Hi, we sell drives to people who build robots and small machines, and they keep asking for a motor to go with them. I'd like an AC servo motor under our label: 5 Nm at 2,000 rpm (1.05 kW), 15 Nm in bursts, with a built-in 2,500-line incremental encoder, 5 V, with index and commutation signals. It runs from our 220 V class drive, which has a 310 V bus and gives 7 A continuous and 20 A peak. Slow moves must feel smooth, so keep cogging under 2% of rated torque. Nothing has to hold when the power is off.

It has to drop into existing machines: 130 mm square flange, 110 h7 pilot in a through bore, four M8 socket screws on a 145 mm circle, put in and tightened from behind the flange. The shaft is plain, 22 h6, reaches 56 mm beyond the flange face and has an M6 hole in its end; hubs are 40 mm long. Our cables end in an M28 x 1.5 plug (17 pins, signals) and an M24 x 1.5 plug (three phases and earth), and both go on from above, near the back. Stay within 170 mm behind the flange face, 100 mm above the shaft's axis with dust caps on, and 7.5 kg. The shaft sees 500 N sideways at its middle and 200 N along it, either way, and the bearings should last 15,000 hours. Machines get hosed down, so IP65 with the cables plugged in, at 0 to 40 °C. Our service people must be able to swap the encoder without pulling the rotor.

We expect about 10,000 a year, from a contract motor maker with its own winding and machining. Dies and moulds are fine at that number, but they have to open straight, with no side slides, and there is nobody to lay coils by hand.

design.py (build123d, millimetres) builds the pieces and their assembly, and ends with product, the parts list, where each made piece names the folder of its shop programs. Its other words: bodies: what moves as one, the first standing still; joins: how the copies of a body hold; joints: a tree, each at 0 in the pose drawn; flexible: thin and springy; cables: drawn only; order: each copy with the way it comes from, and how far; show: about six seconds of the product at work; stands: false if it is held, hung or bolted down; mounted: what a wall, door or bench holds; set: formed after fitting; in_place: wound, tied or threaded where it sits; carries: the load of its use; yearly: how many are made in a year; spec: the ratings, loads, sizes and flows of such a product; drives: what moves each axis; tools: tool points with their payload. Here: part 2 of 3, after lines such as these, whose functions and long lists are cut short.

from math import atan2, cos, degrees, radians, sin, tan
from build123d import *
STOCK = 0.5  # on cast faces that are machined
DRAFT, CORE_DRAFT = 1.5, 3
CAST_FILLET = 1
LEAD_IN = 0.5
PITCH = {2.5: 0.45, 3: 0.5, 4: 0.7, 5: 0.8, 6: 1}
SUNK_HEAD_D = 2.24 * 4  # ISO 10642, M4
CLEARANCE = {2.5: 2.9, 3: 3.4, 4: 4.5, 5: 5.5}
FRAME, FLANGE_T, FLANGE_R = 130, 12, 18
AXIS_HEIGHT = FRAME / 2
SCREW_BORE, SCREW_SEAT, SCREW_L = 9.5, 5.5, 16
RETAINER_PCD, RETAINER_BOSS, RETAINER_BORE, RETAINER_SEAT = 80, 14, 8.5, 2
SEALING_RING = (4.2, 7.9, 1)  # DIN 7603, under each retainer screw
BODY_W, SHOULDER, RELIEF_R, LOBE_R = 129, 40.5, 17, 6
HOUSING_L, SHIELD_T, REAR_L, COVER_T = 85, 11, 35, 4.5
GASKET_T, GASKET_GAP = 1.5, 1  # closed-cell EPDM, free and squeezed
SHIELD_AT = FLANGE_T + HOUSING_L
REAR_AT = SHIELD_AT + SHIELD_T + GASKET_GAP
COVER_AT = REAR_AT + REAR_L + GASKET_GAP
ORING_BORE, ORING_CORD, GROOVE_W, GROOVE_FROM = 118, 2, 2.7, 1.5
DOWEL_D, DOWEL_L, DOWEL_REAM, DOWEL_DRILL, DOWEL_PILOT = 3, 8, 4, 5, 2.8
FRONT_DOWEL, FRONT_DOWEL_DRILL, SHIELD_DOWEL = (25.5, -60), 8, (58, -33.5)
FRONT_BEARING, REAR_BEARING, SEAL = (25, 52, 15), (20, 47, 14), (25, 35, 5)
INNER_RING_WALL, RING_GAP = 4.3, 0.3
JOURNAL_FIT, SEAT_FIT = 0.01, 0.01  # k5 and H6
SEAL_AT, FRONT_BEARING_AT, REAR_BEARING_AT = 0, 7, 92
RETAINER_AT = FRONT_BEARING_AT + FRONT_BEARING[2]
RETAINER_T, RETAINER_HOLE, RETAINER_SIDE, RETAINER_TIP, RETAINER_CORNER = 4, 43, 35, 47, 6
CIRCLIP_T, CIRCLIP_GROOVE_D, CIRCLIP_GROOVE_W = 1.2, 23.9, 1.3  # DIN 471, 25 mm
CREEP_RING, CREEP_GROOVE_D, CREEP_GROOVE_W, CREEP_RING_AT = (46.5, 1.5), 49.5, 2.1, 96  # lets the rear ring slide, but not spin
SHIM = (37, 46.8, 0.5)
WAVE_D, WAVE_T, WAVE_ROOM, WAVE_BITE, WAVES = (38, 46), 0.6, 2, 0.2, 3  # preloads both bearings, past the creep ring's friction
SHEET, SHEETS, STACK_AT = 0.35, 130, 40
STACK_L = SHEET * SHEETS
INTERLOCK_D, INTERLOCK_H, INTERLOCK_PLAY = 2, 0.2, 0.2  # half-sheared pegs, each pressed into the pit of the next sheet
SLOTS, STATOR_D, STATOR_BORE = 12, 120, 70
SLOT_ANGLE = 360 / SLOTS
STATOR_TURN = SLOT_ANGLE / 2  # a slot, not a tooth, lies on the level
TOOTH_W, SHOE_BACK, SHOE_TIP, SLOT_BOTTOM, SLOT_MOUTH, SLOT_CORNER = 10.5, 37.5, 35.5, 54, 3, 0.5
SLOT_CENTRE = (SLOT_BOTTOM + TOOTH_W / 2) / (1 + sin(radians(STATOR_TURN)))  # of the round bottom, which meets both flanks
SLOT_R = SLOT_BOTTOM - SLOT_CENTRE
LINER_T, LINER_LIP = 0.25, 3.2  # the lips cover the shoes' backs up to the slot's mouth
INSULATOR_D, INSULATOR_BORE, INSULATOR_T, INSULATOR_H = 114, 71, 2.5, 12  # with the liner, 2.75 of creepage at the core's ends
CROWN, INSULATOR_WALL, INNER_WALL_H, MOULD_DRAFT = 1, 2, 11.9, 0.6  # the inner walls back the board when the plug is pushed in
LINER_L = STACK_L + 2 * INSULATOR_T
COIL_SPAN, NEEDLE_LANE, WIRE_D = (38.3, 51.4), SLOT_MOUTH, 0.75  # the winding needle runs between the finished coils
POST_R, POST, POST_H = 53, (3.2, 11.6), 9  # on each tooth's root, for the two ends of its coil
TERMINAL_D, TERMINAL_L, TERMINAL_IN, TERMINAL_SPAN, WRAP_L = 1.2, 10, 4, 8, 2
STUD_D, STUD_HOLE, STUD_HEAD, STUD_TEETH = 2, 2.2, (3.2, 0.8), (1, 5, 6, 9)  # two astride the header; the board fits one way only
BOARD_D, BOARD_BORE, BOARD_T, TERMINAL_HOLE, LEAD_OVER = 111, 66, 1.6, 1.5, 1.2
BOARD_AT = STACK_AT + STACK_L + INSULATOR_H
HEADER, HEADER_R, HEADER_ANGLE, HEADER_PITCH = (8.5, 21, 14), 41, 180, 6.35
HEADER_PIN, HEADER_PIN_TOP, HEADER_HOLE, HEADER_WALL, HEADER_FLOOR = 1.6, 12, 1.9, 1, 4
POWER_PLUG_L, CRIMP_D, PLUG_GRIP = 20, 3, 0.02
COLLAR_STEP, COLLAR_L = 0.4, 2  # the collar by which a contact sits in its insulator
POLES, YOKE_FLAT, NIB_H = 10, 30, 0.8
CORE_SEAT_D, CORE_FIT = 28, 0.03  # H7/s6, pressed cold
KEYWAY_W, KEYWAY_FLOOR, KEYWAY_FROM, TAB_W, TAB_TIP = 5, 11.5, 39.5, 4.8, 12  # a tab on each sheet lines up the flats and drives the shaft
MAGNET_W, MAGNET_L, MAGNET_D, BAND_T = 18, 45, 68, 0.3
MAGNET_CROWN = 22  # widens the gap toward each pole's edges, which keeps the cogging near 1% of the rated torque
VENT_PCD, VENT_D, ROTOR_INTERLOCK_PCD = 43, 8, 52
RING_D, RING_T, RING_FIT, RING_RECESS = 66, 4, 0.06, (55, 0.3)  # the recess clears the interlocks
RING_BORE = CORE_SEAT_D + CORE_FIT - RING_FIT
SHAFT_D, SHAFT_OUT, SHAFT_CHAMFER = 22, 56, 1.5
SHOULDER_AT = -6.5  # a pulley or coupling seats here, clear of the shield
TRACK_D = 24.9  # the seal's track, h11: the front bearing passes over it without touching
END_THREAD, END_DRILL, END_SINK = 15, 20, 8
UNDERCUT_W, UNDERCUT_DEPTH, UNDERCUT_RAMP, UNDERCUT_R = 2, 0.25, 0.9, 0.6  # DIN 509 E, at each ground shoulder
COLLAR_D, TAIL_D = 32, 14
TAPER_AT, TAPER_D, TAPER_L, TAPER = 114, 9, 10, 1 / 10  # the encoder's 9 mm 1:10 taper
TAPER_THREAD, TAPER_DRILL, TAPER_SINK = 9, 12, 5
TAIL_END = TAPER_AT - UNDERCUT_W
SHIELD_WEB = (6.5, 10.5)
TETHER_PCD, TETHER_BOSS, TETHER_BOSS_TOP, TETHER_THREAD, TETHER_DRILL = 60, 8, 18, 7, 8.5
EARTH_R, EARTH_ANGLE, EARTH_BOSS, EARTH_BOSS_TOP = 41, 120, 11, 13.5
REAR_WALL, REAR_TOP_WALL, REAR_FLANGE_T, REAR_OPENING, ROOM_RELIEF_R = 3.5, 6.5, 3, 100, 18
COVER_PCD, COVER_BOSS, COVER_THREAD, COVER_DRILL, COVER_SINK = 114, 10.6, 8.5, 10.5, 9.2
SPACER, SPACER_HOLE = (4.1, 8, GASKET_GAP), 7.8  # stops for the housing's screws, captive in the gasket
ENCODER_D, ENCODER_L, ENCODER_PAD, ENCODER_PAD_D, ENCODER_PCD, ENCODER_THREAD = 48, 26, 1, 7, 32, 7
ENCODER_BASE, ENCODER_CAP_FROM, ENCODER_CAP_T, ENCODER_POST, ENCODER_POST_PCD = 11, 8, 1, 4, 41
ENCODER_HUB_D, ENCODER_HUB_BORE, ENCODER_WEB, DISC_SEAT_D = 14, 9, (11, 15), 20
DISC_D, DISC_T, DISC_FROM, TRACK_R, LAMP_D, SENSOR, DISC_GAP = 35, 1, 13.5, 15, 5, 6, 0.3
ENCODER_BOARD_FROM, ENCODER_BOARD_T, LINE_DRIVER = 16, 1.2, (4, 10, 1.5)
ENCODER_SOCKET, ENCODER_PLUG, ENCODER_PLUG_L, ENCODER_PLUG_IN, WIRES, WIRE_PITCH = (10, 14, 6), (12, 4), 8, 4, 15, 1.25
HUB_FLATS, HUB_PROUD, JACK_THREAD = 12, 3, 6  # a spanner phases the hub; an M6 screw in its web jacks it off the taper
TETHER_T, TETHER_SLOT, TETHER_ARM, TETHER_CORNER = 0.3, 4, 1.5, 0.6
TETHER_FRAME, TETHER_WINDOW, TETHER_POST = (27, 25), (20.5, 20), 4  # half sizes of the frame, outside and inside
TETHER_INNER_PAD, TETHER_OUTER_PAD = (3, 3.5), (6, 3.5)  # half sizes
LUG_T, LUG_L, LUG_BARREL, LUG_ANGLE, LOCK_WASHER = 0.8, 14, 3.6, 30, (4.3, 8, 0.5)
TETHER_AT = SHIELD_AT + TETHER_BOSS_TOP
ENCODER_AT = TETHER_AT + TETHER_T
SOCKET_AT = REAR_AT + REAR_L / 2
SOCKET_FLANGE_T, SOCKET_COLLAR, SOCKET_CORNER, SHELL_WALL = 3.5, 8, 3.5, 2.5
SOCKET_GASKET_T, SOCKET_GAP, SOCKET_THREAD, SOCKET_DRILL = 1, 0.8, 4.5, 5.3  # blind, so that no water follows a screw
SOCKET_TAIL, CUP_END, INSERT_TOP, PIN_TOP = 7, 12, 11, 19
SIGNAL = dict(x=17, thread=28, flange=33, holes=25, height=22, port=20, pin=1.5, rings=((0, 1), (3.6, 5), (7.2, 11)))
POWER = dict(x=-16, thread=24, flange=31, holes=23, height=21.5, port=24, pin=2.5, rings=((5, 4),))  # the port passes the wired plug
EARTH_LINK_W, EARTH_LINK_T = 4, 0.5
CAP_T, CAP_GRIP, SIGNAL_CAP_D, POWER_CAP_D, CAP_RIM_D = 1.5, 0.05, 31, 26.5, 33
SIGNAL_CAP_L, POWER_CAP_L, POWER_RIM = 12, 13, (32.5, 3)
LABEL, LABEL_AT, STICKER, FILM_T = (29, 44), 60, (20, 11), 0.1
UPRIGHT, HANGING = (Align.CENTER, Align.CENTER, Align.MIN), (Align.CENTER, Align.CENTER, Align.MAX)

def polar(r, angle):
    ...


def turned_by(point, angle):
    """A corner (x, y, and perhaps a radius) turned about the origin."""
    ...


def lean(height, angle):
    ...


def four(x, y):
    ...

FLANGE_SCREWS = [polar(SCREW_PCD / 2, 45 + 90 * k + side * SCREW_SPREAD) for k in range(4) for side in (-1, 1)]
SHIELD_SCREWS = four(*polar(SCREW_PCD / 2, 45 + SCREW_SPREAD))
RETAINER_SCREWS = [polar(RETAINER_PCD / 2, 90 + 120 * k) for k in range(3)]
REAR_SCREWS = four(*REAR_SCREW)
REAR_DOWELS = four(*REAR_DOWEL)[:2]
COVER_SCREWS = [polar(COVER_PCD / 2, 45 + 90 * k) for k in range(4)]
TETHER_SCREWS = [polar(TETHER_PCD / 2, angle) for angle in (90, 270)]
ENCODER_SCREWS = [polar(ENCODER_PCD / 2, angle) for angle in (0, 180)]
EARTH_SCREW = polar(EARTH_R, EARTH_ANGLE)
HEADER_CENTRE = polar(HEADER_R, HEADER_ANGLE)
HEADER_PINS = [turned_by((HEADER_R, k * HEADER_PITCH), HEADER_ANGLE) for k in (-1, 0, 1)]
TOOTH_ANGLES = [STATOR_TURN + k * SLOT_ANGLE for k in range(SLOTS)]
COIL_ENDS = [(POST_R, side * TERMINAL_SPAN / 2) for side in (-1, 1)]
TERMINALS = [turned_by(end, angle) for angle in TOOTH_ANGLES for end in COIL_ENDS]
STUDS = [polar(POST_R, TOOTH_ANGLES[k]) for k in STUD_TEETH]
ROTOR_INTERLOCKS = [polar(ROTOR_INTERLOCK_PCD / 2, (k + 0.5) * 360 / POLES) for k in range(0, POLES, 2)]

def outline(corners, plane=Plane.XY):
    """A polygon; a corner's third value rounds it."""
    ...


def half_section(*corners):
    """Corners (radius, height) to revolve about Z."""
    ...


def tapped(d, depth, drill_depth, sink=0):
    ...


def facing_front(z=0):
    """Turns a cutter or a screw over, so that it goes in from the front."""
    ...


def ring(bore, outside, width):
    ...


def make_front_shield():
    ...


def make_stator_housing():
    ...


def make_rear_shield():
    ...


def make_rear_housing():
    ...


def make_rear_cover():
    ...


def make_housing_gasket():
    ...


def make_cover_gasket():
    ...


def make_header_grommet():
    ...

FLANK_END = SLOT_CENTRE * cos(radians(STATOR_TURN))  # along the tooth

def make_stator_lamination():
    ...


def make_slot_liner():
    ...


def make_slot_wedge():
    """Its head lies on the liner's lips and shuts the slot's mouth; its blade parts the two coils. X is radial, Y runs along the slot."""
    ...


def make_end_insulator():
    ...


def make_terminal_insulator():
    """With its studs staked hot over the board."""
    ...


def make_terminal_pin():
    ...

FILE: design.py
def make_coil():
    """72 turns round the tooth that lies along X, with each end wrapped round its terminal pin."""
    width, length, corner = TOOTH_W + 2 * LINER_T, STACK_L + 2 * (INSULATOR_T + CROWN), CROWN
    wrap_at = STACK_L / 2 + POST_H
    with BuildPart() as coil:
        for x in COIL_SPAN:
            build = lean(x, STATOR_TURN) - NEEDLE_LANE / 2 / cos(radians(STATOR_TURN)) - width / 2
            with BuildSketch(Plane.YZ.offset(x)):
                RectangleRounded(width + 2 * build, length + 2 * build, corner + build)
        loft(ruled=True)
        with BuildSketch(Plane.YZ):
            RectangleRounded(width, length, corner)
        extrude(amount=STATOR_D / 2, mode=Mode.SUBTRACT)
        with BuildSketch():  # its sides follow the slots' round bottoms
            with Locations((FLANK_END + 1, 0)):
                Rectangle(STATOR_D / 2, 3 * TOOTH_W, align=(Align.MIN, Align.CENTER))
            with PolarLocations(SLOT_CENTRE, 2, -STATOR_TURN, SLOT_ANGLE, endpoint=True):
                Circle(SLOT_R - LINER_T, mode=Mode.SUBTRACT)
        extrude(amount=LINER_L / 2, both=True, mode=Mode.SUBTRACT)
        with BuildSketch(Plane.YZ.offset(POST_R)):
            with Locations([(y, wrap_at + WIRE_D) for _, y in COIL_ENDS]):
                Circle(WIRE_D / 2)
        extrude(amount=-POST[0])
        with Locations([(x, y, wrap_at) for x, y in COIL_ENDS]):
            Cylinder(TERMINAL_D / 2 + WIRE_D, WRAP_L, align=UPRIGHT)
            Cylinder(TERMINAL_D / 2, WRAP_L, align=UPRIGHT, mode=Mode.SUBTRACT)
    return coil.part


def make_stator_board():
    with BuildPart() as board:
        with BuildSketch():
            Circle(BOARD_D / 2)
            Circle(BOARD_BORE / 2, mode=Mode.SUBTRACT)
            for places, d in ((TERMINALS, TERMINAL_HOLE), (STUDS, STUD_HOLE), (HEADER_PINS, HEADER_HOLE)):
                with Locations(places):
                    Circle(d / 2, mode=Mode.SUBTRACT)
        extrude(amount=BOARD_T)
    return board.part


def plug_section(size, play=0):
    """A plug's rectangle, keyed by one cut corner."""
    x, y, key = size[0] / 2 + play, size[1] / 2 + play, min(size) / 3
    return outline([(-x, -y), (x, -y), (x, y - key), (x - key, y), (-x, y)])


POWER_PLUG = (HEADER[0] - 2 * HEADER_WALL, HEADER[1] - 2 * HEADER_WALL)


def contact_pin(d, low, high, collar_at):
    r, collar = d / 2, d / 2 + COLLAR_STEP
    with BuildPart() as pin:
        revolve(half_section((0, low), (r, low), (r, collar_at), (collar, collar_at), (collar, collar_at + COLLAR_L), (r, collar_at + COLLAR_L),
                             (r, high - r / 2), (r / 2, high), (0, high)), Axis.Z)
    return pin.part


def make_header_pin():
    return contact_pin(HEADER_PIN, -BOARD_T - LEAD_OVER, HEADER_PIN_TOP, (HEADER_FLOOR - COLLAR_L) / 2)


def make_stator_header():
    with BuildPart() as header:
        with BuildSketch():
            RectangleRounded(*HEADER[:2], CAST_FILLET)
        extrude(amount=HEADER[2])
        extrude(Pos(0, 0, HEADER_FLOOR) * plug_section(POWER_PLUG), amount=HEADER[2], mode=Mode.SUBTRACT)
        with GridLocations(0, HEADER_PITCH, 1, len(HEADER_PINS)):
            add(make_header_pin(), mode=Mode.SUBTRACT)
    return header.part


def make_plug_contact():
    with BuildPart() as contact:
        add(contact_pin(CRIMP_D, 0, POWER_PLUG_L, POWER_PLUG_L / 2))
        Cylinder(HEADER_PIN / 2, POWER_PLUG_L / 2, align=UPRIGHT, mode=Mode.SUBTRACT)
    return contact.part


def make_power_plug():
    with BuildPart() as plug:
        extrude(plug_section(POWER_PLUG, PLUG_GRIP), amount=POWER_PLUG_L)
        chamfer(plug.faces().sort_by(Axis.Z)[0].edges(), LEAD_IN)
        with BuildSketch(Plane.XY.offset(POWER_PLUG_L)):
            RectangleRounded(*HEADER[:2], CAST_FILLET)
        extrude(amount=HEADER[2] - HEADER_FLOOR - POWER_PLUG_L + 1)
        with GridLocations(0, HEADER_PITCH, 1, len(HEADER_PINS)):
            add(contact_pin(CRIMP_D, 0, POWER_PLUG_L + CRIMP_D, POWER_PLUG_L / 2), mode=Mode.SUBTRACT)
    return plug.part



SHAFT_END = TAPER_AT + TAPER_L
CIRCLIP_AT = FRONT_BEARING_AT - CIRCLIP_T
CORE_SEAT_AT = STACK_AT - RING_T
FRONT_JOURNAL_D, REAR_JOURNAL_D = FRONT_BEARING[0] + JOURNAL_FIT, REAR_BEARING[0] + JOURNAL_FIT


def undercut(r, shoulder, way):
    """Corners of a relief from a seat of radius r to its shoulder; way is the side on which the seat lies."""
    return [(r, shoulder + way * UNDERCUT_W), (r - UNDERCUT_DEPTH, shoulder + way * (UNDERCUT_W - UNDERCUT_RAMP)), (r - UNDERCUT_DEPTH, shoulder, UNDERCUT_R)]


def make_shaft():
    end, front, collar, core, rear = SHAFT_D / 2, FRONT_JOURNAL_D / 2, COLLAR_D / 2, (CORE_SEAT_D + CORE_FIT) / 2, REAR_JOURNAL_D / 2
    track, groove, rear_end = TRACK_D / 2, CIRCLIP_GROOVE_D / 2, REAR_BEARING_AT + REAR_BEARING[2]
    with BuildPart() as shaft:
        revolve(half_section(
            (0, -SHAFT_OUT), (end - SHAFT_CHAMFER, -SHAFT_OUT), (end, SHAFT_CHAMFER - SHAFT_OUT), *undercut(end, SHOULDER_AT, -1),
            (track - LEAD_IN, SHOULDER_AT), (track, SHOULDER_AT + 2 * LEAD_IN),
            (track, FRONT_BEARING_AT - CIRCLIP_GROOVE_W), (groove, FRONT_BEARING_AT - CIRCLIP_GROOVE_W), (groove, FRONT_BEARING_AT), (front, FRONT_BEARING_AT),
            *undercut(front, RETAINER_AT, -1), (collar, RETAINER_AT), (collar, CORE_SEAT_AT), *undercut(core, CORE_SEAT_AT, 1)[::-1],
            (core, REAR_BEARING_AT - 2 * LEAD_IN), (core - LEAD_IN, REAR_BEARING_AT), *undercut(rear, REAR_BEARING_AT, 1)[::-1],
            (rear, rear_end), (rear - LEAD_IN, rear_end + LEAD_IN),
            (TAIL_D / 2, rear_end + LEAD_IN), (TAIL_D / 2, TAIL_END), *undercut(TAPER_D / 2, TAIL_END, 1)[::-1],
            ((TAPER_D - TAPER * TAPER_L) / 2, SHAFT_END), (0, SHAFT_END)), Axis.Z)
        with BuildSketch(Plane((0, KEYWAY_FLOOR, 0), x_dir=(0, 0, 1), z_dir=(0, 1, 0))):  # keyway, open to the rear
            with Locations(((KEYWAY_FROM + REAR_BEARING_AT) / 2, 0)):
                SlotCenterToCenter(REAR_BEARING_AT - KEYWAY_FROM, KEYWAY_W)
        extrude(amount=core, mode=Mode.SUBTRACT)
        add(facing_front(-SHAFT_OUT) * tapped(6, END_THREAD, END_DRILL, END_SINK), mode=Mode.SUBTRACT)
        add(Pos(0, 0, SHAFT_END) * tapped(4, TAPER_THREAD, TAPER_DRILL, TAPER_SINK), mode=Mode.SUBTRACT)
    return shaft.part


def yoke_corners():
    """Ten flats for the magnets, with a locating nib between each two."""
    seat = MAGNET_W / 2 + 0.1
    pole = [(YOKE_FLAT + NIB_H, -seat), (YOKE_FLAT, -seat), (YOKE_FLAT, seat), (YOKE_FLAT + NIB_H, seat)]
    return [turned_by(corner, k * 360 / POLES) for k in range(POLES) for corner in pole]


def yoke_bore():
    with BuildSketch() as bore:
        Circle(CORE_SEAT_D / 2)
        with Locations((0, TAB_TIP)):
            RectangleRounded(TAB_W, TAB_W, SLOT_CORNER, align=(Align.CENTER, Align.MIN), mode=Mode.SUBTRACT)
    return bore.face()


def make_rotor_lamination():
    with BuildPart() as lamination:
        with BuildSketch():
            add(outline(yoke_corners()))
            add(yoke_bore(), mode=Mode.SUBTRACT)
            with PolarLocations(VENT_PCD / 2, POLES):
                Circle(VENT_D / 2, mode=Mode.SUBTRACT)
        extrude(amount=SHEET)
        with Locations(ROTOR_INTERLOCKS):
            Cylinder(INTERLOCK_D / 2, SHEET + INTERLOCK_H, align=UPRIGHT)
            Cylinder(INTERLOCK_D / 2, INTERLOCK_H, align=UPRIGHT, mode=Mode.SUBTRACT)
    return lamination.part


def make_magnet():
    with BuildPart() as magnet:
        with BuildSketch():
            with Locations((MAGNET_D / 2 - MAGNET_CROWN, 0)):
                Circle(MAGNET_CROWN)
            with Locations((YOKE_FLAT, 0)):
                Rectangle(MAGNET_D, MAGNET_W, align=(Align.MIN, Align.CENTER), mode=Mode.INTERSECT)
        extrude(amount=MAGNET_L / 2, both=True)
    return magnet.part


def make_magnet_band():
    """It lies on the magnets' crowns, and runs straight from one to the next."""
    with BuildPart() as band:
        for radius, mode in ((MAGNET_CROWN + BAND_T, Mode.ADD), (MAGNET_CROWN, Mode.SUBTRACT)):
            with BuildSketch():
                RegularPolygon(MAGNET_D / 2 - MAGNET_CROWN, POLES)
                offset(amount=radius)
            extrude(amount=STACK_L, mode=mode)
    return band.part


def make_balance_ring():
    """The recessed face lies on the stack."""
    bore, rim, recess, floor = RING_BORE / 2, RING_D / 2, RING_RECESS[0] / 2, RING_T - RING_RECESS[1]
    with BuildPart() as balance:
        revolve(half_section(
            (bore, LEAD_IN), (bore + LEAD_IN, 0), (rim - LEAD_IN, 0), (rim, LEAD_IN), (rim, RING_T - LEAD_IN), (rim - LEAD_IN, RING_T),
            (recess + RING_RECESS[1], RING_T), (recess, floor), (bore + LEAD_IN, floor), (bore, floor - LEAD_IN)), Axis.Z)
    return balance.part


# ---- Bearings and what holds them


def make_inner_ring(bearing):
    bore, _, width = bearing
    return ring(bore, bore + 2 * INNER_RING_WALL, width)


def make_outer_ring(bearing):
    bore, outside, width = bearing
    with BuildPart() as outer:
        add(ring(bore + 2 * (INNER_RING_WALL + RING_GAP), outside, width))
        chamfer(outer.edges().filter_by(GeomType.CIRCLE).group_by(Edge.radius)[-1], RING_GAP)
    return outer.part


def retainer_corners():
    half = (RETAINER_SIDE - RETAINER_TIP * cos(radians(60))) / sin(radians(60))
    return [turned_by((RETAINER_TIP, side * half, RETAINER_CORNER), 90 + 120 * k) for k in range(3) for side in (-1, 1)]


def make_bearing_retainer():
    with BuildPart() as retainer:
        with BuildSketch():
            add(outline(retainer_corners()))
            Circle(RETAINER_HOLE / 2, mode=Mode.SUBTRACT)
            with Locations(RETAINER_SCREWS):
                Circle(4 / 2, mode=Mode.SUBTRACT)
        extrude(amount=RETAINER_T)
    return retainer.part


def make_circlip():
    with BuildPart() as clip:
        with BuildSketch():
            with Locations((0, -0.6)):
                Circle(CIRCLIP_GROOVE_D / 2 + 2.4)
            with GridLocations(5.5, 0, 2, 1), Locations((0, 13.8)):
                Circle(2.2)
                Circle(1, mode=Mode.SUBTRACT)
            Circle(CIRCLIP_GROOVE_D / 2, mode=Mode.SUBTRACT)
            Rectangle(1.6, CIRCLIP_GROOVE_D, align=(Align.CENTER, Align.MIN), mode=Mode.SUBTRACT)
        extrude(amount=CIRCLIP_T)
    return clip.part


def make_wave_washer():
    swing = (WAVE_ROOM + WAVE_BITE - WAVE_T) / 2
    rims = [Edge.make_spline([Vector(*polar(d / 2, a), swing * (1 + cos(radians(WAVES * a)))) for a in range(0, 360, 10)], periodic=True) for d in WAVE_D]
    with BuildPart() as washer:
        add(Solid.extrude(Face.make_surface_from_curves(*rims), (0, 0, WAVE_T)))
    return washer.part


def make_shaft_seal():
    """Z = 0 is its open side, which faces outward: oil or a jet of water presses the lip onto the shaft."""
    bore, outside, width = TRACK_D / 2, SEAL[1] / 2, SEAL[2]
    with BuildPart() as seal:
        revolve(half_section(
            (bore + 0.2, width), (outside, width), (outside, LEAD_IN), (outside - LEAD_IN, 0), (outside - 1.5, 0), (outside - 1.5, width - 1.5), (bore + 1.7, width - 1.5),
            (bore + 1.7, 1), (bore + 0.6, 1), (bore - 0.1, 2), (bore - 0.1, 2.4), (bore + 0.6, width - 1.5)), Axis.Z)
    return seal.part


def make_o_ring(bore, cord):
    with BuildPart() as o_ring:
        Torus((bore + cord) / 2, cord / 2)
    return o_ring.part


# ---- Encoder and earth

ENCODER_BOARD_TOP = ENCODER_BOARD_FROM + ENCODER_BOARD_T
ENCODER_SOCKET_CENTRE = (ENCODER_D / 2 - 2, 0, ENCODER_BOARD_TOP + ENCODER_SOCKET[2] / 2)
ENCODER_SOCKET_FLOOR = Plane(Vector(ENCODER_SOCKET_CENTRE) + (ENCODER_SOCKET[0] / 2 - ENCODER_PLUG_IN, 0, 0), x_dir=(0, 1, 0), z_dir=(1, 0, 0))


def make_encoder_body():
    """The base, which holds the encoder's own bearings and its lamp."""
    bore, rim, step = ENCODER_HUB_D / 2 + 0.05, ENCODER_D / 2, ENCODER_D / 2 - ENCODER_CAP_T + PLUG_GRIP
    with BuildPart() as body:
        revolve(half_section((bore, ENCODER_PAD), (rim, ENCODER_PAD), (rim, ENCODER_CAP_FROM), (step, ENCODER_CAP_FROM), (step, ENCODER_BASE), (bore, ENCODER_BASE)), Axis.Z)
        with Locations(ENCODER_SCREWS):
            Cylinder(ENCODER_PAD_D / 2, ENCODER_PAD, align=UPRIGHT)
            Hole(2.5 / 2, ENCODER_THREAD)
        with BuildSketch(Plane.XY.offset(ENCODER_BASE)):
            with PolarLocations(ENCODER_POST_PCD / 2, 3):
                Circle(ENCODER_POST / 2)
        extrude(amount=ENCODER_BOARD_FROM - ENCODER_BASE)
        with Locations((0, -TRACK_R, ENCODER_BASE)):
            Cylinder(LAMP_D / 2, DISC_FROM - ENCODER_BASE - 2 * DISC_GAP, align=UPRIGHT)
    return body.part


def make_encoder_hub():
    offset_z, (web_from, web_to), r = ENCODER_AT - TAPER_AT, ENCODER_WEB, ENCODER_HUB_D / 2
    seat, length = offset_z + DISC_FROM, offset_z + ENCODER_L + HUB_PROUD
    with BuildPart() as hub:
        revolve(half_section(
            (TAPER_D / 2, 0), (r, 0), (r, seat - 2), (DISC_SEAT_D / 2, seat - 2), (DISC_SEAT_D / 2, seat), (r, seat), (r, length), (ENCODER_HUB_BORE / 2, length),
            (ENCODER_HUB_BORE / 2, web_to), (JACK_THREAD / 2, web_to), (JACK_THREAD / 2, web_from), ((TAPER_D - TAPER * web_from) / 2, web_from)), Axis.Z)
        with Locations((0, 0, length)), PolarLocations(HUB_FLATS / 2, 2):
            Box(r, 2 * r, HUB_PROUD, align=(Align.MIN, Align.CENTER, Align.MAX), mode=Mode.SUBTRACT)
    return hub.part


def make_encoder_disc():
    return ring(ENCODER_HUB_D + 0.04, DISC_D, DISC_T)


def make_encoder_board():
    """With the photo sensor under it, and the line drivers and the socket on it."""
    with BuildPart() as board:
        with Locations((0, 0, ENCODER_BOARD_FROM)):
            add(ring(ENCODER_HUB_D + 1, ENCODER_D - 2 * ENCODER_CAP_T - 0.1, ENCODER_BOARD_T))
        with Locations((0, -TRACK_R, ENCODER_BOARD_FROM)):
            Box(SENSOR, SENSOR, ENCODER_BOARD_FROM - DISC_FROM - DISC_T - DISC_GAP, align=HANGING)
        with Locations((0, 0, ENCODER_BOARD_TOP)), PolarLocations(TRACK_R, 2, 120, 240):
            Box(*LINE_DRIVER, align=UPRIGHT)
        with Locations(ENCODER_SOCKET_CENTRE):
            Box(*ENCODER_SOCKET)
        extrude(ENCODER_SOCKET_FLOOR * plug_section(ENCODER_PLUG), amount=ENCODER_PLUG_IN, mode=Mode.SUBTRACT)
    return board.part


def make_encoder_cap():
    rim, bore, top = ENCODER_D / 2, ENCODER_D / 2 - ENCODER_CAP_T, ENCODER_L - ENCODER_CAP_T
    hole, ledge = ENCODER_HUB_D / 2 + 0.5, bore - ENCODER_CAP_T
    with BuildPart() as cap:
        revolve(half_section((bore, ENCODER_CAP_FROM), (rim, ENCODER_CAP_FROM), (rim, ENCODER_L, 1.5), (hole, ENCODER_L), (hole, top), (ledge, top),
                             (ledge, ENCODER_BOARD_TOP), (bore, ENCODER_BOARD_TOP)), Axis.Z)
        with Locations(ENCODER_SOCKET_CENTRE):
            Box(*ENCODER_SOCKET, mode=Mode.SUBTRACT)
    return cap.part


def make_encoder_plug():
    with BuildPart() as plug:
        extrude(plug_section(ENCODER_PLUG, PLUG_GRIP), amount=ENCODER_PLUG_L)
        chamfer(plug.faces().sort_by(Axis.Z)[0].edges(), 0.3)
    return plug.part


def mirrored_in_x(corners):
    return corners + [(-x, y, r) for x, y, r in reversed(corners)]


def mirrored_in_y(corners):
    return corners + [(x, -y, r) for x, y, r in reversed(corners)]


def tether_corners():
    arm, (pad_x, pad_y) = (TETHER_PCD + TETHER_ARM) / 2, TETHER_OUTER_PAD
    return mirrored_in_y(mirrored_in_x([(TETHER_FRAME[0], arm, TETHER_ARM), (pad_x, arm, TETHER_CORNER), (pad_x, TETHER_PCD / 2 + pad_y, TETHER_ARM)]))


def tether_windows():
    """One round the hub, and one behind each pair of arms."""
    inner, outer, arm, r = ENCODER_PCD / 2, TETHER_PCD / 2, TETHER_ARM / 2, TETHER_CORNER
    (in_x, in_y), (out_x, out_y), (side, top), end = TETHER_INNER_PAD, TETHER_OUTER_PAD, TETHER_WINDOW, TETHER_FRAME[0] - TETHER_POST
    middle = mirrored_in_y(mirrored_in_x([(inner - in_x, in_y, r), (inner - arm, in_y, r), (inner - arm, top, r)]))
    beside = mirrored_in_y([(side, top, r), (inner + arm, top, r), (inner + arm, in_y, r), (inner + in_x, in_y, r)])
    above = mirrored_in_x([(end, TETHER_FRAME[1], r), (end, outer - arm, r), (out_x, outer - arm, r), (out_x, outer - out_y, r)])
    return [middle, *([turned_by(corner, angle) for corner in window] for window in (beside, above) for angle in (0, 180))]


def make_encoder_tether():
    """A flat gimbal: four arms join the encoder to a frame and give along X, four join the frame to the shield and give along Y.
    It yields 150 N/mm sideways and holds 260 Nm a radian against turning."""
    with BuildPart() as tether:
        with BuildSketch():
            add(outline(tether_corners()))
            add([outline(window) for window in tether_windows()], mode=Mode.SUBTRACT)
            with Locations(ENCODER_SCREWS):
                Circle(CLEARANCE[2.5] / 2, mode=Mode.SUBTRACT)
            with Locations(TETHER_SCREWS):
                SlotCenterToCenter(TETHER_SLOT, CLEARANCE[3], mode=Mode.SUBTRACT)  # the last trim, once the hub is phased
        extrude(amount=TETHER_T)
    return tether.part


def make_earth_lug():
    with BuildPart() as lug:
        with BuildSketch():
            Circle(LOCK_WASHER[1] / 2)
            Rectangle(LUG_L, LUG_BARREL, align=(Align.MIN, Align.CENTER))
            Circle(LOCK_WASHER[0] / 2, mode=Mode.SUBTRACT)
        extrude(amount=LUG_T)
        with BuildSketch(Plane.YZ.offset(LUG_L)):
            with Locations((0, LUG_BARREL / 2 + LUG_T / 4)):
                Circle(LUG_BARREL / 2)
        extrude(amount=-LUG_L / 2)
    return lug.part


# ---- Receptacles, caps and labels; Z points up from the flange's underside


def contacts(socket):
    return [polar(r, 45 + k * 360 / count) for r, count in socket["rings"] for k in range(count)]


def socket_flange(socket):
    with BuildSketch() as flange:
        RectangleRounded(socket["flange"], socket["flange"], SOCKET_CORNER)
        with GridLocations(socket["holes"], socket["holes"], 2, 2):
            Circle(CLEARANCE[3] / 2, mode=Mode.SUBTRACT)
    return flange.sketch


def make_socket_base(socket):
    """The metal flange and collar, which carry the barrel; its four screws bond it to the housing."""
    with BuildPart() as base:
        extrude(socket_flange(socket), amount=SOCKET_FLANGE_T)
        chamfer(base.faces().sort_by(Axis.Z)[-1].outer_wire().edges(), LEAD_IN)
        Cylinder((socket["thread"] + 1) / 2, SOCKET_COLLAR, align=UPRIGHT)
        Cylinder(socket["thread"] / 2 - SHELL_WALL, SOCKET_COLLAR, align=UPRIGHT, mode=Mode.SUBTRACT)
    return base.part


def make_socket_insert(socket):
    tail, bore = socket["port"] / 2 - 0.2, socket["thread"] / 2 - SHELL_WALL
    with BuildPart() as insert:
        revolve(half_section((0, -SOCKET_TAIL), (tail - LEAD_IN, -SOCKET_TAIL), (tail, LEAD_IN - SOCKET_TAIL), (tail, 0), (bore, 0), (bore, INSERT_TOP), (0, INSERT_TOP)), Axis.Z)
        with Locations(contacts(socket)):
            add(make_contact(socket), mode=Mode.SUBTRACT)
        with Locations((0, 0, SOCKET_COLLAR)):
            add(make_socket_shell(socket), mode=Mode.SUBTRACT)
            if socket is POWER:
                add(make_earth_link(), mode=Mode.SUBTRACT)
    return insert.part


def make_earth_link():
    """Joins the power receptacle's earth pin to its barrel."""
    x, y = contacts(POWER)[-1]
    with BuildPart() as link:
        with BuildSketch():
            with Locations((x, y)):
                SlotCenterPoint((x, y), (0, 0), EARTH_LINK_W)
                Circle(POWER["pin"] / 2, mode=Mode.SUBTRACT)
            Circle(POWER["thread"] / 2 - SHELL_WALL - COLLAR_STEP, mode=Mode.INTERSECT)
        extrude(amount=EARTH_LINK_T)
    return link.part


def make_socket_shell(socket):
    """The threaded barrel, with the key that clocks the cable's plug."""
    bore, height = socket["thread"] - 2 * SHELL_WALL, socket["height"] - SOCKET_COLLAR
    with BuildPart() as shell:
        add(ring(bore, socket["thread"], height))
        chamfer(shell.faces().sort_by(Axis.Z)[-1].edges(), LEAD_IN)
        add(ring(bore - 2 * COLLAR_STEP, bore + 1, COLLAR_L))  # holds the insert
        with Locations((0, bore / 2, INSERT_TOP - SOCKET_COLLAR)):
            Box(2, 2, height - 4, align=UPRIGHT)
    return shell.part


def make_contact(socket):
    return contact_pin(socket["pin"], -CUP_END, PIN_TOP, 0)


def make_socket_gasket(socket):
    with BuildPart() as gasket:
        extrude(socket_flange(socket), amount=SOCKET_GASKET_T)
        Hole(socket["port"] / 2, SOCKET_GASKET_T)
    return gasket.part


def make_signal_cap():
    """Z = 0 is the face that lies on the barrel's rim."""
    bore, wall, rim = SIGNAL["thread"] / 2 - CAP_GRIP, SIGNAL_CAP_D / 2, CAP_RIM_D / 2
    mouth = CAP_T - SIGNAL_CAP_L
    with BuildPart() as cap:
        revolve(half_section((0, 0), (bore, 0), (bore, mouth), (wall - LEAD_IN, mouth), (wall, mouth + LEAD_IN), (wall, 0), (rim, CAP_T - LEAD_IN), (rim, CAP_T), (0, CAP_T)), Axis.Z)
    return cap.part


def make_power_cap():
    bore, wall, mouth = POWER["thread"] / 2 - CAP_GRIP, POWER_CAP_D / 2, CAP_T - POWER_CAP_L
    with BuildPart() as cap:
        with BuildSketch(Plane.XY.offset(CAP_T)):
            Circle(POWER_RIM[0] / 2)
        extrude(amount=-POWER_RIM[1])
        with Locations((0, 0, mouth)):
            Cylinder(wall, -mouth, align=UPRIGHT)
            Cylinder(bore, -mouth, align=UPRIGHT, mode=Mode.SUBTRACT)
    return cap.part


def make_rating_label():
    with BuildPart() as label:
        with BuildSketch():
            RectangleRounded(*LABEL, 1)
        extrude(amount=FILM_T)
    return label.part


def make_sticker():
    with BuildPart() as sticker:
        with BuildSketch():
            Ellipse(STICKER[0] / 2, STICKER[1] / 2)
        extrude(amount=FILM_T)
    return sticker.part


# ---- Standard screws and pins: the head bears on z = 0, the shank points down


def screw(d, length, head, key, key_depth):
    """head: its half section from the shank outward, round to its top."""
    tip, top = 0.12 * d, head[-1][1]
    with BuildPart() as part:
        revolve(half_section((0, -length), (d / 2 - tip, -length), (d / 2, tip - length), *head, (0, top)), Axis.Z)
        with BuildSketch(Plane.XY.offset(top)):
            if key:
                RegularPolygon(key / 2, 6, major_radius=False)
            else:
                Rectangle(d, d / 5)
                Rectangle(d / 5, d)
        extrude(amount=-key_depth, mode=Mode.SUBTRACT)
    return part.part


def cap_screw(d, length):
    """ISO 4762."""
    head, key = {3: (5.5, 2.5), 4: (7, 3), 5: (8.5, 4)}[d]
    return screw(d, length, [(d / 2, 0), (head / 2, 0), (head / 2, 0.9 * d), (head / 2 - 0.1 * d, d)], key, 0.55 * d)


def pan_screw(d, length):
    """ISO 7045."""
    head, height = {2.5: (5, 2.1), 3: (5.6, 2.4), 4: (8, 3.1)}[d]
    return screw(d, length, [(d / 2, 0), (head / 2, 0), (head / 2, 0.45 * height), (0.3 * head, height)], None, 0.6 * height)


def countersunk_screw(length):
    """ISO 10642, M4; z = 0 is the top of its head."""
    return screw(4, length, [(2, 2 - SUNK_HEAD_D / 2), (SUNK_HEAD_D / 2, 0)], 2.5, 1.8)


def make_dowel():
    with BuildPart() as dowel:
        Cylinder(DOWEL_D / 2, DOWEL_L, align=UPRIGHT)
        chamfer(dowel.edges().filter_by(GeomType.CIRCLE), 0.3)
    return dowel.part


# ---- Places in the product

MOTOR = Plane((0, 0, AXIS_HEIGHT), x_dir=(-1, 0, 0), z_dir=(0, 1, 0))
STACK_END, STACK_MIDDLE = STACK_AT + STACK_L, STACK_AT + STACK_L / 2
HEADER_AT = BOARD_AT + BOARD_T
EARTH_AT = SHIELD_AT + EARTH_BOSS_TOP
RETAINER_HEAD_AT = RETAINER_SEAT - SEALING_RING[2]
SOCKET_SEAT = BODY_W / 2 + SOCKET_GAP
GASKET_SINK, SOCKET_GASKET_FROM = (GASKET_T - GASKET_GAP) / 2, -(SOCKET_GASKET_T + SOCKET_GAP) / 2


def at(station, xy=(0, 0), turn=0):
    return MOTOR.location * Location((*xy, station), (0, 0, turn))


def on_top(x, station, height):
    """Z points up, at a height above the axis."""
    return MOTOR.location * Location((x, height, station), (-90, 0, 0))


def on_socket(socket, rise=0, xy=(0, 0)):
    return on_top(socket["x"], SOCKET_AT, SOCKET_SEAT + rise) * Pos(*xy)


ENCODER_PLUG_PLACE = at(ENCODER_AT) * ENCODER_SOCKET_FLOOR.location
POWER_PLUG_PLACE = at(HEADER_AT + HEADER_FLOOR, HEADER_CENTRE)
LUG_PLACE = at(EARTH_AT, EARTH_SCREW, LUG_ANGLE)

if __name__ == "__main__":
    stator_lamination, rotor_lamination, wedge, terminal_pin = make_stator_lamination(), make_rotor_lamination(), make_slot_wedge(), make_terminal_pin()
    liner, coil, magnet, balance_ring = make_slot_liner(), make_coil(), make_magnet(), make_balance_ring()
    o_ring, dowel, signal_contact, power_contact = make_o_ring(ORING_BORE, ORING_CORD), make_dowel(), make_contact(SIGNAL), make_contact(POWER)
    flange_screw, retainer_screw, housing_screw, socket_screw = cap_screw(5, SCREW_L), cap_screw(4, 25), cap_screw(4, 10), cap_screw(3, 8)
    cover_screw, tether_screw, encoder_screw = countersunk_screw(12), pan_screw(3, 6), pan_screw(2.5, 5)
    header_pin, plug_contact, sealing_ring, spacer = make_header_pin(), make_plug_contact(), ring(*SEALING_RING), ring(*SPACER)
    ring_middle = GROOVE_FROM + GROOVE_W / 2
    assembly = Compound(children=[
        at(0) * make_front_shield(),  # Front shield-1
        at(FLANGE_T) * make_stator_housing(),  # Stator housing-1
        at(SHIELD_AT) * make_rear_shield(),  # Rear shield-1
        at(REAR_AT) * make_rear_housing(),  # Rear housing-1
        at(COVER_AT) * make_rear_cover(),  # Rear cover-1
        at(REAR_AT - GASKET_GAP - GASKET_SINK) * make_housing_gasket(),  # Housing gasket-1
        *[at(REAR_AT - GASKET_GAP, xy) * spacer for xy in REAR_SCREWS],  # Gasket spacer

        at(COVER_AT - GASKET_GAP - GASKET_SINK) * make_cover_gasket(),  # Cover gasket-1
        *[at(station) * o_ring for station in (FLANGE_T + ring_middle, SHIELD_AT - ring_middle)],  # O-ring
        *[at(station - DOWEL_REAM, xy) * dowel for station, xy in ((FLANGE_T, FRONT_DOWEL), (SHIELD_AT, SHIELD_DOWEL))],  # Dowel
        *[at(SHIELD_AT + SHIELD_T - DOWEL_REAM, xy) * dowel for xy in REAR_DOWELS],  # Dowel
        *[at(SCREW_SEAT, xy) * facing_front() * flange_screw for xy in FLANGE_SCREWS],  # Flange screw
        *[at(SHIELD_AT + SHIELD_T - SCREW_SEAT, xy) * flange_screw for xy in SHIELD_SCREWS],  # Shield screw
        *[at(REAR_AT + REAR_FLANGE_T, xy) * housing_screw for xy in REAR_SCREWS],  # Housing screw
        *[at(COVER_AT + COVER_T - (COVER_SINK - SUNK_HEAD_D) / 2, xy) * cover_screw for xy in COVER_SCREWS],  # Cover screw
        *[at(STACK_AT + k * SHEET) * stator_lamination for k in range(SHEETS)],  # Stator lamination
        *[at(STACK_AT - INSULATOR_T, turn=k * SLOT_ANGLE) * liner for k in range(SLOTS)],  # Slot liner
        *[at(STACK_MIDDLE, turn=k * SLOT_ANGLE) * Rot(90, 0, 0) * wedge for k in range(SLOTS)],  # Slot wedge
        at(STACK_AT, turn=2 * STATOR_TURN) * facing_front() * make_end_insulator(),  # End insulator-1
        at(STACK_END) * make_terminal_insulator(),  # Terminal insulator-1
        *[at(STACK_END + POST_H - TERMINAL_IN, xy) * terminal_pin for xy in TERMINALS],  # Terminal pin
        *[at(STACK_MIDDLE, turn=angle) * coil for angle in TOOTH_ANGLES],  # Coil
        at(BOARD_AT) * make_stator_board(),  # Stator board-1
        at(HEADER_AT, HEADER_CENTRE) * make_stator_header(),  # Stator header-1
        *[at(HEADER_AT, xy) * header_pin for xy in HEADER_PINS],  # Header pin
        at(SHIELD_AT + SHIELD_WEB[1], HEADER_CENTRE) * make_header_grommet(),  # Header grommet-1
        POWER_PLUG_PLACE * make_power_plug(),  # Power plug-1
        *[at(HEADER_AT + HEADER_FLOOR, xy) * plug_contact for xy in HEADER_PINS],  # Plug contact
        at(0) * make_shaft(),  # Shaft-1
        *[at(STACK_AT + k * SHEET) * rotor_lamination for k in range(SHEETS)],  # Rotor lamination
        at(CORE_SEAT_AT) * balance_ring,  # Balance ring-1
        at(STACK_END + RING_T) * facing_front() * balance_ring,  # Balance ring-2
        *[at(STACK_MIDDLE, turn=k * 360 / POLES) * magnet for k in range(POLES)],  # Magnet
        at(STACK_AT) * make_magnet_band(),  # Magnet band-1
        at(SEAL_AT) * make_shaft_seal(),  # Shaft seal-1
        at(CIRCLIP_AT) * make_circlip(),  # Circlip-1
        at(FRONT_BEARING_AT) * make_inner_ring(FRONT_BEARING),  # Front bearing inner-1
        at(FRONT_BEARING_AT) * make_outer_ring(FRONT_BEARING),  # Front bearing outer-1
        at(RETAINER_AT) * make_bearing_retainer(),  # Bearing retainer-1
        *[at(RETAINER_HEAD_AT, xy) * sealing_ring for xy in RETAINER_SCREWS],  # Sealing ring
        *[at(RETAINER_HEAD_AT, xy) * facing_front() * retainer_screw for xy in RETAINER_SCREWS],  # Retainer screw
        at(REAR_BEARING_AT) * make_inner_ring(REAR_BEARING),  # Rear bearing inner-1
        at(REAR_BEARING_AT) * make_outer_ring(REAR_BEARING),  # Rear bearing outer-1
        at(CREEP_RING_AT) * make_o_ring(*CREEP_RING),  # Creep ring-1
        at(REAR_BEARING_AT + REAR_BEARING[2]) * ring(*SHIM),  # Shim-1
        at(REAR_BEARING_AT + REAR_BEARING[2] + SHIM[2] - WAVE_BITE / 2) * make_wave_washer(),  # Wave washer-1
        at(ENCODER_AT) * make_encoder_body(),  # Encoder body-1
        at(TAPER_AT) * make_encoder_hub(),  # Encoder hub-1
        at(ENCODER_AT + DISC_FROM) * make_encoder_disc(),  # Encoder disc-1
        at(ENCODER_AT) * make_encoder_board(),  # Encoder board-1
        at(ENCODER_AT) * make_encoder_cap(),  # Encoder cap-1
        at(TAPER_AT + ENCODER_WEB[1]) * cap_screw(4, 12),  # Hub screw-1
        at(TETHER_AT) * make_encoder_tether(),  # Encoder tether-1
        *[at(TETHER_AT, xy) * facing_front() * encoder_screw for xy in ENCODER_SCREWS],  # Encoder screw
        *[at(ENCODER_AT, xy) * tether_screw for xy in TETHER_SCREWS],  # Tether screw
        ENCODER_PLUG_PLACE * make_encoder_plug(),  # Encoder plug-1
        LUG_PLACE * make_earth_lug(),  # Earth lug-1
        at(EARTH_AT + LUG_T, EARTH_SCREW) * ring(*LOCK_WASHER),  # Lock washer-1
        at(EARTH_AT + LUG_T + LOCK_WASHER[2], EARTH_SCREW) * pan_screw(4, 8),  # Earth screw-1
        on_socket(SIGNAL, SOCKET_GASKET_FROM) * make_socket_gasket(SIGNAL),  # Signal gasket-1
        on_socket(SIGNAL) * make_socket_base(SIGNAL),  # Signal socket base-1
        on_socket(SIGNAL) * make_socket_insert(SIGNAL),  # Signal socket insert-1
        on_socket(SIGNAL, SOCKET_COLLAR) * make_socket_shell(SIGNAL),  # Signal socket shell-1
        *[on_socket(SIGNAL, 0, xy) * signal_contact for xy in contacts(SIGNAL)],  # Signal contact
        on_socket(SIGNAL, SIGNAL["height"]) * make_signal_cap(),  # Signal cap-1
        on_socket(POWER, SOCKET_GASKET_FROM) * make_socket_gasket(POWER),  # Power gasket-1
        on_socket(POWER) * make_socket_base(POWER),  # Power socket base-1
        on_socket(POWER) * make_socket_insert(POWER),  # Power socket insert-1
        on_socket(POWER, SOCKET_COLLAR) * make_earth_link(),  # Earth link-1
        on_socket(POWER, SOCKET_COLLAR) * make_socket_shell(POWER),  # Power socket shell-1
        *[on_socket(POWER, 0, xy) * power_contact for xy in contacts(POWER)],  # Power contact
        on_socket(POWER, POWER["height"]) * make_power_cap(),  # Power cap-1
        *[on_socket(s, SOCKET_FLANGE_T, xy) * socket_screw for s in (SIGNAL, POWER) for xy in four(s["holes"] / 2, s["holes"] / 2)],  # Socket screw
        on_top(0, LABEL_AT, BODY_W / 2) * make_rating_label(),  # Rating label-1
        on_top(0, FLANGE_T / 2, FRAME / 2 - lean(FLANGE_T / 2 + STOCK, DRAFT)) * Rot(DRAFT, 0, 0) * make_sticker(),  # Sticker-1
    ])

# ---- Wiring

FRONT, REAR, UP, DOWN, LEFT, RIGHT = [0, -1, 0], [0, 1, 0], [0, 0, 1], [0, 0, -1], [-1, 0, 0], [1, 0, 0]
LEAD_D, LEAD_BEND, SIGNAL_WIRE_D, SIGNAL_BEND = 2.4, 10, 1, 5


def point(place, *local):
    return (place * Pos(*local)).position


def cup(socket, xy):
    return point(on_socket(socket), *xy, -CUP_END)


def cable(d, colour, *way):
    return {"d": d, "finish": f"{colour} plastic", "through": [["stator", [round(v, 2) for v in p], heading] for p, heading in way]}


def phase_lead(k, contact, colour):
    start, bend = point(POWER_PLUG_PLACE, 0, (1 - k) * HEADER_PITCH, POWER_PLUG_L), LEAD_BEND + 3 * k
    return cable(LEAD_D, colour, (start, REAR), (start + (0, bend, bend), UP), (cup(POWER, contact), UP))


def earth_lead(contact):
    start, end = point(LUG_PLACE, LUG_L, 0, LUG_BARREL / 2), cup(POWER, contact)
    back = Vector(end.X - LEAD_BEND, end.Y, end.Z - 1.5 * LEAD_BEND)
    return cable(LEAD_D, "green", (start, radial(LUG_ANGLE)), (Vector(back.X - LEAD_BEND, (start.Y + end.Y) / 2, start.Z), REAR), (back, RIGHT), (back + (LEAD_BEND, 0, LEAD_BEND), UP), (end, UP))


def signal_wire(k, contact, colour):
    row, column = divmod(k, 8)
    start, bend = point(ENCODER_PLUG_PLACE, (3.5 - column) * WIRE_PITCH, (row - 0.5) * WIRE_PITCH, ENCODER_PLUG_L), SIGNAL_BEND + column * WIRE_PITCH
    return cable(SIGNAL_WIRE_D, colour, (start, LEFT), (start + (-bend, 0, bend), UP), (cup(SIGNAL, contact), UP))


def copies(name, count):
    return [f"{name}-{k + 1}" for k in range(count)]


def put(names, way, travel):
    return {"put": [names] if isinstance(names, str) else names, "from": way, "travel": travel}


def through_port(names, middle, socket, *moves):
    """The wired end of a harness drops through its receptacle's port. The moves lead from its place out into the room under the port."""
    end = sum((Vector(move) for move in moves), middle)
    last = point(on_socket(socket), 0, 0, -SOCKET_TAIL - POWER_PLUG_L) - end
    return {"put": names, "path": [*moves, [round(v, 2) for v in last], [0, 0, 60]]}


def radial(angle):
    x, z = polar(1, angle)
    return [-x, 0, z]


STATOR_SHEETS, ROTOR_SHEETS = copies("Stator lamination", SHEETS), copies("Rotor lamination", SHEETS)
COILS, LINERS, MAGNETS, SPACERS = copies("Coil", SLOTS), copies("Slot liner", SLOTS), copies("Magnet", POLES), copies("Gasket spacer", len(REAR_SCREWS))
WEDGES, TERMINAL_PINS, INSULATORS = copies("Slot wedge", SLOTS), copies("Terminal pin", len(TERMINALS)), ["End insulator-1", "Terminal insulator-1"]
SIGNAL_SOCKET = ["Signal socket base-1", "Signal socket shell-1", "Signal socket insert-1", *copies("Signal contact", len(contacts(SIGNAL)))]
POWER_SOCKET = ["Power socket base-1", "Power socket shell-1", "Power socket insert-1", "Earth link-1", *copies("Power contact", len(contacts(POWER)))]
BY_DEPTH = sorted(contacts(SIGNAL)[-WIRES:], key=lambda xy: -xy[1])
SIGNAL_CONTACTS = sorted(BY_DEPTH[:8]) + sorted(BY_DEPTH[8:])
PIN_U, PIN_V, PIN_W, PIN_EARTH = contacts(POWER)
WIRE_COLOURS = ["red", "black", "blue", "blue", "orange", "orange", "yellow", "yellow", "brown", "brown", "grey", "grey", "white", "white", "black"]

PAINT = "#2c2d31 paint"
ENCODER = "incremental optical encoder, 48 mm, 2500 lines with index and 10-pole commutation tracks, 5 V 0.2 A, 9 mm taper hollow shaft with M6 back-off thread"
SIGNAL_RECEPTACLE = "signal connector, keyed metal flange socket, 17 pins, M28 x 1.5, 5 A, IP65"
POWER_RECEPTACLE = "power inlet connector, keyed metal flange socket, 3 pins and earth bonded to the shell, M24 x 1.5, 500 V 25 A, IP65"
HEADER_UNIT = "keyed shrouded header, 3 poles, 6.35 mm pitch, 600 V 19 A"
PLUG_UNIT = "keyed plug with crimp contacts, 3 poles, 6.35 mm pitch, 600 V 19 A"
RATED_NM, PEAK_NM, RATED_RPM, RADIAL_N, AXIAL_N = 5, 15, 2000, 500, 200
LOAD_POINT = [0, -SHAFT_OUT / 2, AXIS_HEIGHT]

product = {
    "name": "AC servo motor, 130 mm frame, 1.05 kW",
    "yearly": 10000,
    "pieces": {
        "Front shield": {"folder": "front_shield", "material": "aluminium A380", "finish": "aluminium"},
        "Stator housing": {"folder": "stator_housing", "material": "aluminium 6061-T6", "finish": PAINT},
        "Rear shield": {"folder": "rear_shield", "material": "aluminium A380", "finish": PAINT},
        "Rear housing": {"folder": "rear_housing", "material": "aluminium A380", "finish": PAINT},
        "Rear cover": {"folder": "rear_cover", "material": "aluminium A380", "finish": PAINT},
        "Housing gasket": {"folder": "housing_gasket", "material": "foam", "finish": "black rubber"},
        "Cover gasket": {"folder": "cover_gasket", "material": "foam", "finish": "black rubber"},
        "Header grommet": {"folder": "header_grommet", "material": "rubber NBR", "finish": "black rubber"},
        "Stator lamination": {"folder": "stator_lamination", "material": "electrical steel M270-35A", "finish": "steel"},
        "Slot liner": {"folder": "slot_liner", "material": "PET", "finish": "white plastic"},
        "End insulator": {"folder": "end_insulator", "material": "PA6-GF30 V0", "finish": "black plastic"},
        "Terminal insulator": {"folder": "terminal_insulator", "material": "PA6-GF30 V0", "finish": "black plastic", "set": True},
        "Slot wedge": {"folder": "slot_wedge", "material": "PA6-GF30 V0", "finish": "black plastic"},
        "Stator board": {"folder": "stator_board", "material": "FR4", "finish": "green plastic"},
        "Shaft": {"folder": "shaft", "material": "steel C45", "finish": "steel"},
        "Rotor lamination": {"folder": "rotor_lamination", "material": "electrical steel M270-35A", "finish": "steel"},
        "Balance ring": {"folder": "balance_ring", "material": "aluminium 6061-T6", "finish": "aluminium"},
        "Bearing retainer": {"folder": "bearing_retainer", "material": "structural steel S355", "finish": "zinc steel"},
        "Encoder tether": {"folder": "encoder_tether", "material": "stainless spring steel 301", "finish": "stainless steel"},
        "Coil": {"bought": "enamelled copper wire 0.75 mm, class F, 72 turns wound on the tooth", "material": "copper", "finish": "copper", "grams": 41},
        "Terminal pin": {"bought": "coil former pin 1.2 x 10, knurled at its foot, tinned", "material": "brass C260", "finish": "tin", "grams": 0.1},
        "Magnet": {"bought": "NdFeB N38SH loaf magnet 45 x 18 x 4, R22, nickel-plated", "material": "NdFeB", "finish": "nickel", "grams": 21},
        # limp only while it is wound; cured, it is a rigid sleeve
        "Magnet band": {"bought": "aramid cord 0.3 mm, wound on wet with epoxy", "material": "aramid cord", "flexible": True, "finish": "#c9a93c plastic", "grams": 4},
        # both bearings are 2RS, greased for life; balls, cages and seals are not drawn
        "Front bearing inner": {"bought": "BEARING 6205"},
        "Front bearing outer": {"bought": "BEARING 6205"},
        "Rear bearing inner": {"bought": "BEARING 6204"},
        "Rear bearing outer": {"bought": "BEARING 6204"},
        "Circlip": {"bought": "circlip DIN 471 25 x 1.2", "material": "spring steel", "finish": "blackened steel", "grams": 2, "flexible": True},
        "Shim": {"bought": "shim ring DIN 988 37 x 47 x 0.5", "material": "spring steel", "finish": "steel", "grams": 2.5},
        "Wave washer": {"bought": "wave spring washer 38 x 46 x 0.6, 3 waves, for a 47 mm bearing, free height 3.5, 150 N at 2 mm", "material": "spring steel", "finish": "blackened steel", "grams": 2.5, "flexible": True},
        "Shaft seal": {"bought": "radial shaft seal TC 25 x 35 x 5, NBR", "material": "rubber NBR", "finish": "black rubber", "grams": 4},
        "O-ring": {"bought": "ORING 118x2", "material": "rubber NBR"},
        "Creep ring": {"bought": "ORING 46.5x1.5", "material": "rubber NBR"},
        "Encoder body": {"bought": ENCODER, "material": "aluminium", "finish": "aluminium", "grams": 55,
                         "threads": [{"male": False, "d": 2.5, "pitch": PITCH[2.5], "from": [x, y, 0], "to": [x, y, ENCODER_THREAD]} for x, y in ENCODER_SCREWS]},
        "Encoder hub": {"bought": ENCODER, "material": "stainless steel 303", "finish": "steel", "grams": 22,
                        "threads": [{"male": False, "d": JACK_THREAD, "pitch": PITCH[JACK_THREAD], "from": [0, 0, ENCODER_WEB[1]], "to": [0, 0, ENCODER_WEB[0]]}]},
        "Encoder disc": {"bought": ENCODER, "material": "glass", "finish": "clear", "grams": 2},
        "Encoder board": {"bought": ENCODER, "material": "FR4", "finish": "green plastic", "grams": 6},
        "Encoder cap": {"bought": ENCODER, "material": "PC", "finish": "black plastic", "grams": 6},
        "Encoder plug": {"bought": "keyed plug, 2 x 8 poles, 1.25 mm pitch, 1 A", "material": "PA6", "finish": "white plastic", "grams": 1},
        "Stator header": {"bought": HEADER_UNIT, "material": "PA6 V0", "finish": "white plastic", "grams": 1.5},
        "Header pin": {"bought": HEADER_UNIT, "material": "brass C260", "finish": "tin", "grams": 0.3},
        "Power plug": {"bought": PLUG_UNIT, "material": "PA6 V0", "finish": "white plastic", "grams": 3},
        "Plug contact": {"bought": PLUG_UNIT, "material": "brass C260", "finish": "tin", "grams": 0.8},
        "Earth lug": {"bought": "ring terminal M4 for 1.5 mm2, tinned", "material": "copper", "finish": "tin", "grams": 1},
        "Lock washer": {"bought": "serrated lock washer DIN 6798 A 4.3, captive on its screw", "material": "spring steel", "finish": "zinc steel", "grams": 0.2},
        "Signal socket base": {"bought": SIGNAL_RECEPTACLE, "material": "zinc", "finish": PAINT, "grams": 21},
        "Signal socket insert": {"bought": SIGNAL_RECEPTACLE, "material": "PBT-GF30 V0", "finish": "black plastic", "grams": 9},
        "Signal socket shell": {"bought": SIGNAL_RECEPTACLE, "material": "zinc", "finish": "nickel", "grams": 19},
        "Signal contact": {"bought": SIGNAL_RECEPTACLE, "material": "brass C360", "finish": "brass", "grams": 0.4},
        "Power socket base": {"bought": POWER_RECEPTACLE, "material": "zinc", "finish": PAINT, "grams": 20},
        "Power socket insert": {"bought": POWER_RECEPTACLE, "material": "PBT-GF30 V0", "finish": "black plastic", "grams": 9},
        "Earth link": {"bought": POWER_RECEPTACLE, "material": "brass C260", "finish": "nickel", "grams": 0.1},
        "Power socket shell": {"bought": POWER_RECEPTACLE, "material": "zinc", "finish": "nickel", "grams": 16},
        "Power contact": {"bought": POWER_RECEPTACLE, "material": "brass C360", "finish": "brass", "grams": 1.2},
        "Signal gasket": {"bought": "receptacle flange gasket 33 x 33 x 1, NBR", "material": "rubber NBR", "finish": "black rubber", "grams": 0.8},
        "Power gasket": {"bought": "receptacle flange gasket 31 x 31 x 1, NBR", "material": "rubber NBR", "finish": "black rubber", "grams": 0.7},
        "Signal cap": {"bought": "push-on dust cap for M28", "material": "LDPE", "finish": "#d2d3cf plastic", "grams": 3},
        "Power cap": {"bought": "push-on dust cap for M24", "material": "LDPE", "finish": "#d2d3cf plastic", "grams": 3},
        "Rating label": {"bought": "self-adhesive polyester label 44 x 29", "material": "PET", "finish": "#a9adb8 plastic", "grams": 0.2},
        "Sticker": {"bought": "self-adhesive oval label 20 x 11", "material": "PET", "finish": "#c8403c plastic", "grams": 0.05},
        "Sealing ring": {"bought": "sealing ring DIN 7603 A 4 x 8 x 1, aluminium", "material": "aluminium", "finish": "aluminium", "grams": 0.1},
        "Gasket spacer": {"bought": "shim ring DIN 988 4 x 8 x 1", "material": "spring steel", "finish": "steel", "grams": 0.3},
        "Dowel": {"bought": "ISO2338 3x8"},
        # all screws but the earth screw come with a patch of thread locker; only the hub screw's is listed as a join
        "Flange screw": {"bought": "ISO4762 M5x16", "finish": "blackened steel"},
        "Shield screw": {"bought": "ISO4762 M5x16", "finish": "blackened steel"},
        "Retainer screw": {"bought": "ISO4762 M4x25", "finish": "blackened steel"},
        "Housing screw": {"bought": "ISO4762 M4x10", "finish": "blackened steel"},
        "Cover screw": {"bought": "ISO10642 M4x12", "finish": "blackened steel"},
        "Socket screw": {"bought": "ISO4762 M3x8", "finish": "blackened steel"},
        "Hub screw": {"bought": "ISO4762 M4x12"},
        "Tether screw": {"bought": "ISO7045 M3x6"},
        "Encoder screw": {"bought": "ISO7045 M2.5x5"},
        "Earth screw": {"bought": "ISO7045 M4x8"},
    },
    "bodies": {
        "stator": ["Front shield-1"],
        "rotor": ["Shaft-1", *ROTOR_SHEETS, *MAGNETS, "Magnet band-1", *copies("Balance ring", 2), "Circlip-1",
                  "Front bearing inner-1", "Rear bearing inner-1", "Encoder hub-1", "Encoder disc-1", "Hub screw-1"],
    },
    "joins": [
        *[[sheet, "Stator housing-1", "press"] for sheet in STATOR_SHEETS],  # one interlocked stack, shrunk into the housing at 150 C
        *[[liner, part, "glue"] for parts in (COILS, WEDGES) for liner, part in zip(LINERS, parts)],  # impregnating varnish
        *[[coil, insulator, "glue"] for coil in COILS for insulator in INSULATORS],  # wound tight over both, then varnished
        *[[pin, "Terminal insulator-1", "press"] for pin in TERMINAL_PINS],
        *[[pin, COILS[k // 2], "solder"] for k, pin in enumerate(TERMINAL_PINS)],
        *[[pin, "Stator board-1", "solder"] for pin in (*TERMINAL_PINS, *copies("Header pin", 3))],
        ["Terminal insulator-1", "Stator board-1", "stake"],
        *[[part, "Shaft-1", "press"] for part in (*ROTOR_SHEETS, *copies("Balance ring", 2))],  # the interlocked stack goes on cold, the rings at 160 C
        ["Front bearing inner-1", "Shaft-1", "press"], ["Rear bearing inner-1", "Shaft-1", "press"],
        *[[magnet, ROTOR_SHEETS[len(ROTOR_SHEETS) // 2], "glue"] for magnet in MAGNETS],  # bonded along the whole stack, not to one sheet
        *[[magnet, "Magnet band-1", "glue"] for magnet in MAGNETS],
        ["Creep ring-1", "Rear bearing outer-1", "press"],  # it only grips by friction, and the bearing slides in it
        *[[spacer, "Housing gasket-1", "press"] for spacer in SPACERS],
        ["Shaft seal-1", "Front shield-1", "press"],
        ["Dowel-1", "Stator housing-1", "press"], ["Dowel-2", "Stator housing-1", "press"],
        ["Dowel-3", "Rear shield-1", "press"], ["Dowel-4", "Rear shield-1", "press"],
        ["Header grommet-1", "Rear shield-1", "press"],
        ["Power plug-1", "Stator header-1", "press"], ["Encoder plug-1", "Encoder board-1", "press"],  # both are held by detents, and pull out by hand
        ["Hub screw-1", "Shaft-1", "glue"],  # thread locker; the taper, not the screw, turns the encoder
        ["Encoder disc-1", "Encoder hub-1", "glue"], ["Encoder cap-1", "Encoder body-1", "press"],
        ["Signal cap-1", "Signal socket shell-1", "press"], ["Power cap-1", "Power socket shell-1", "press"],
        ["Rating label-1", "Stator housing-1", "glue"], ["Sticker-1", "Front shield-1", "glue"],
    ],
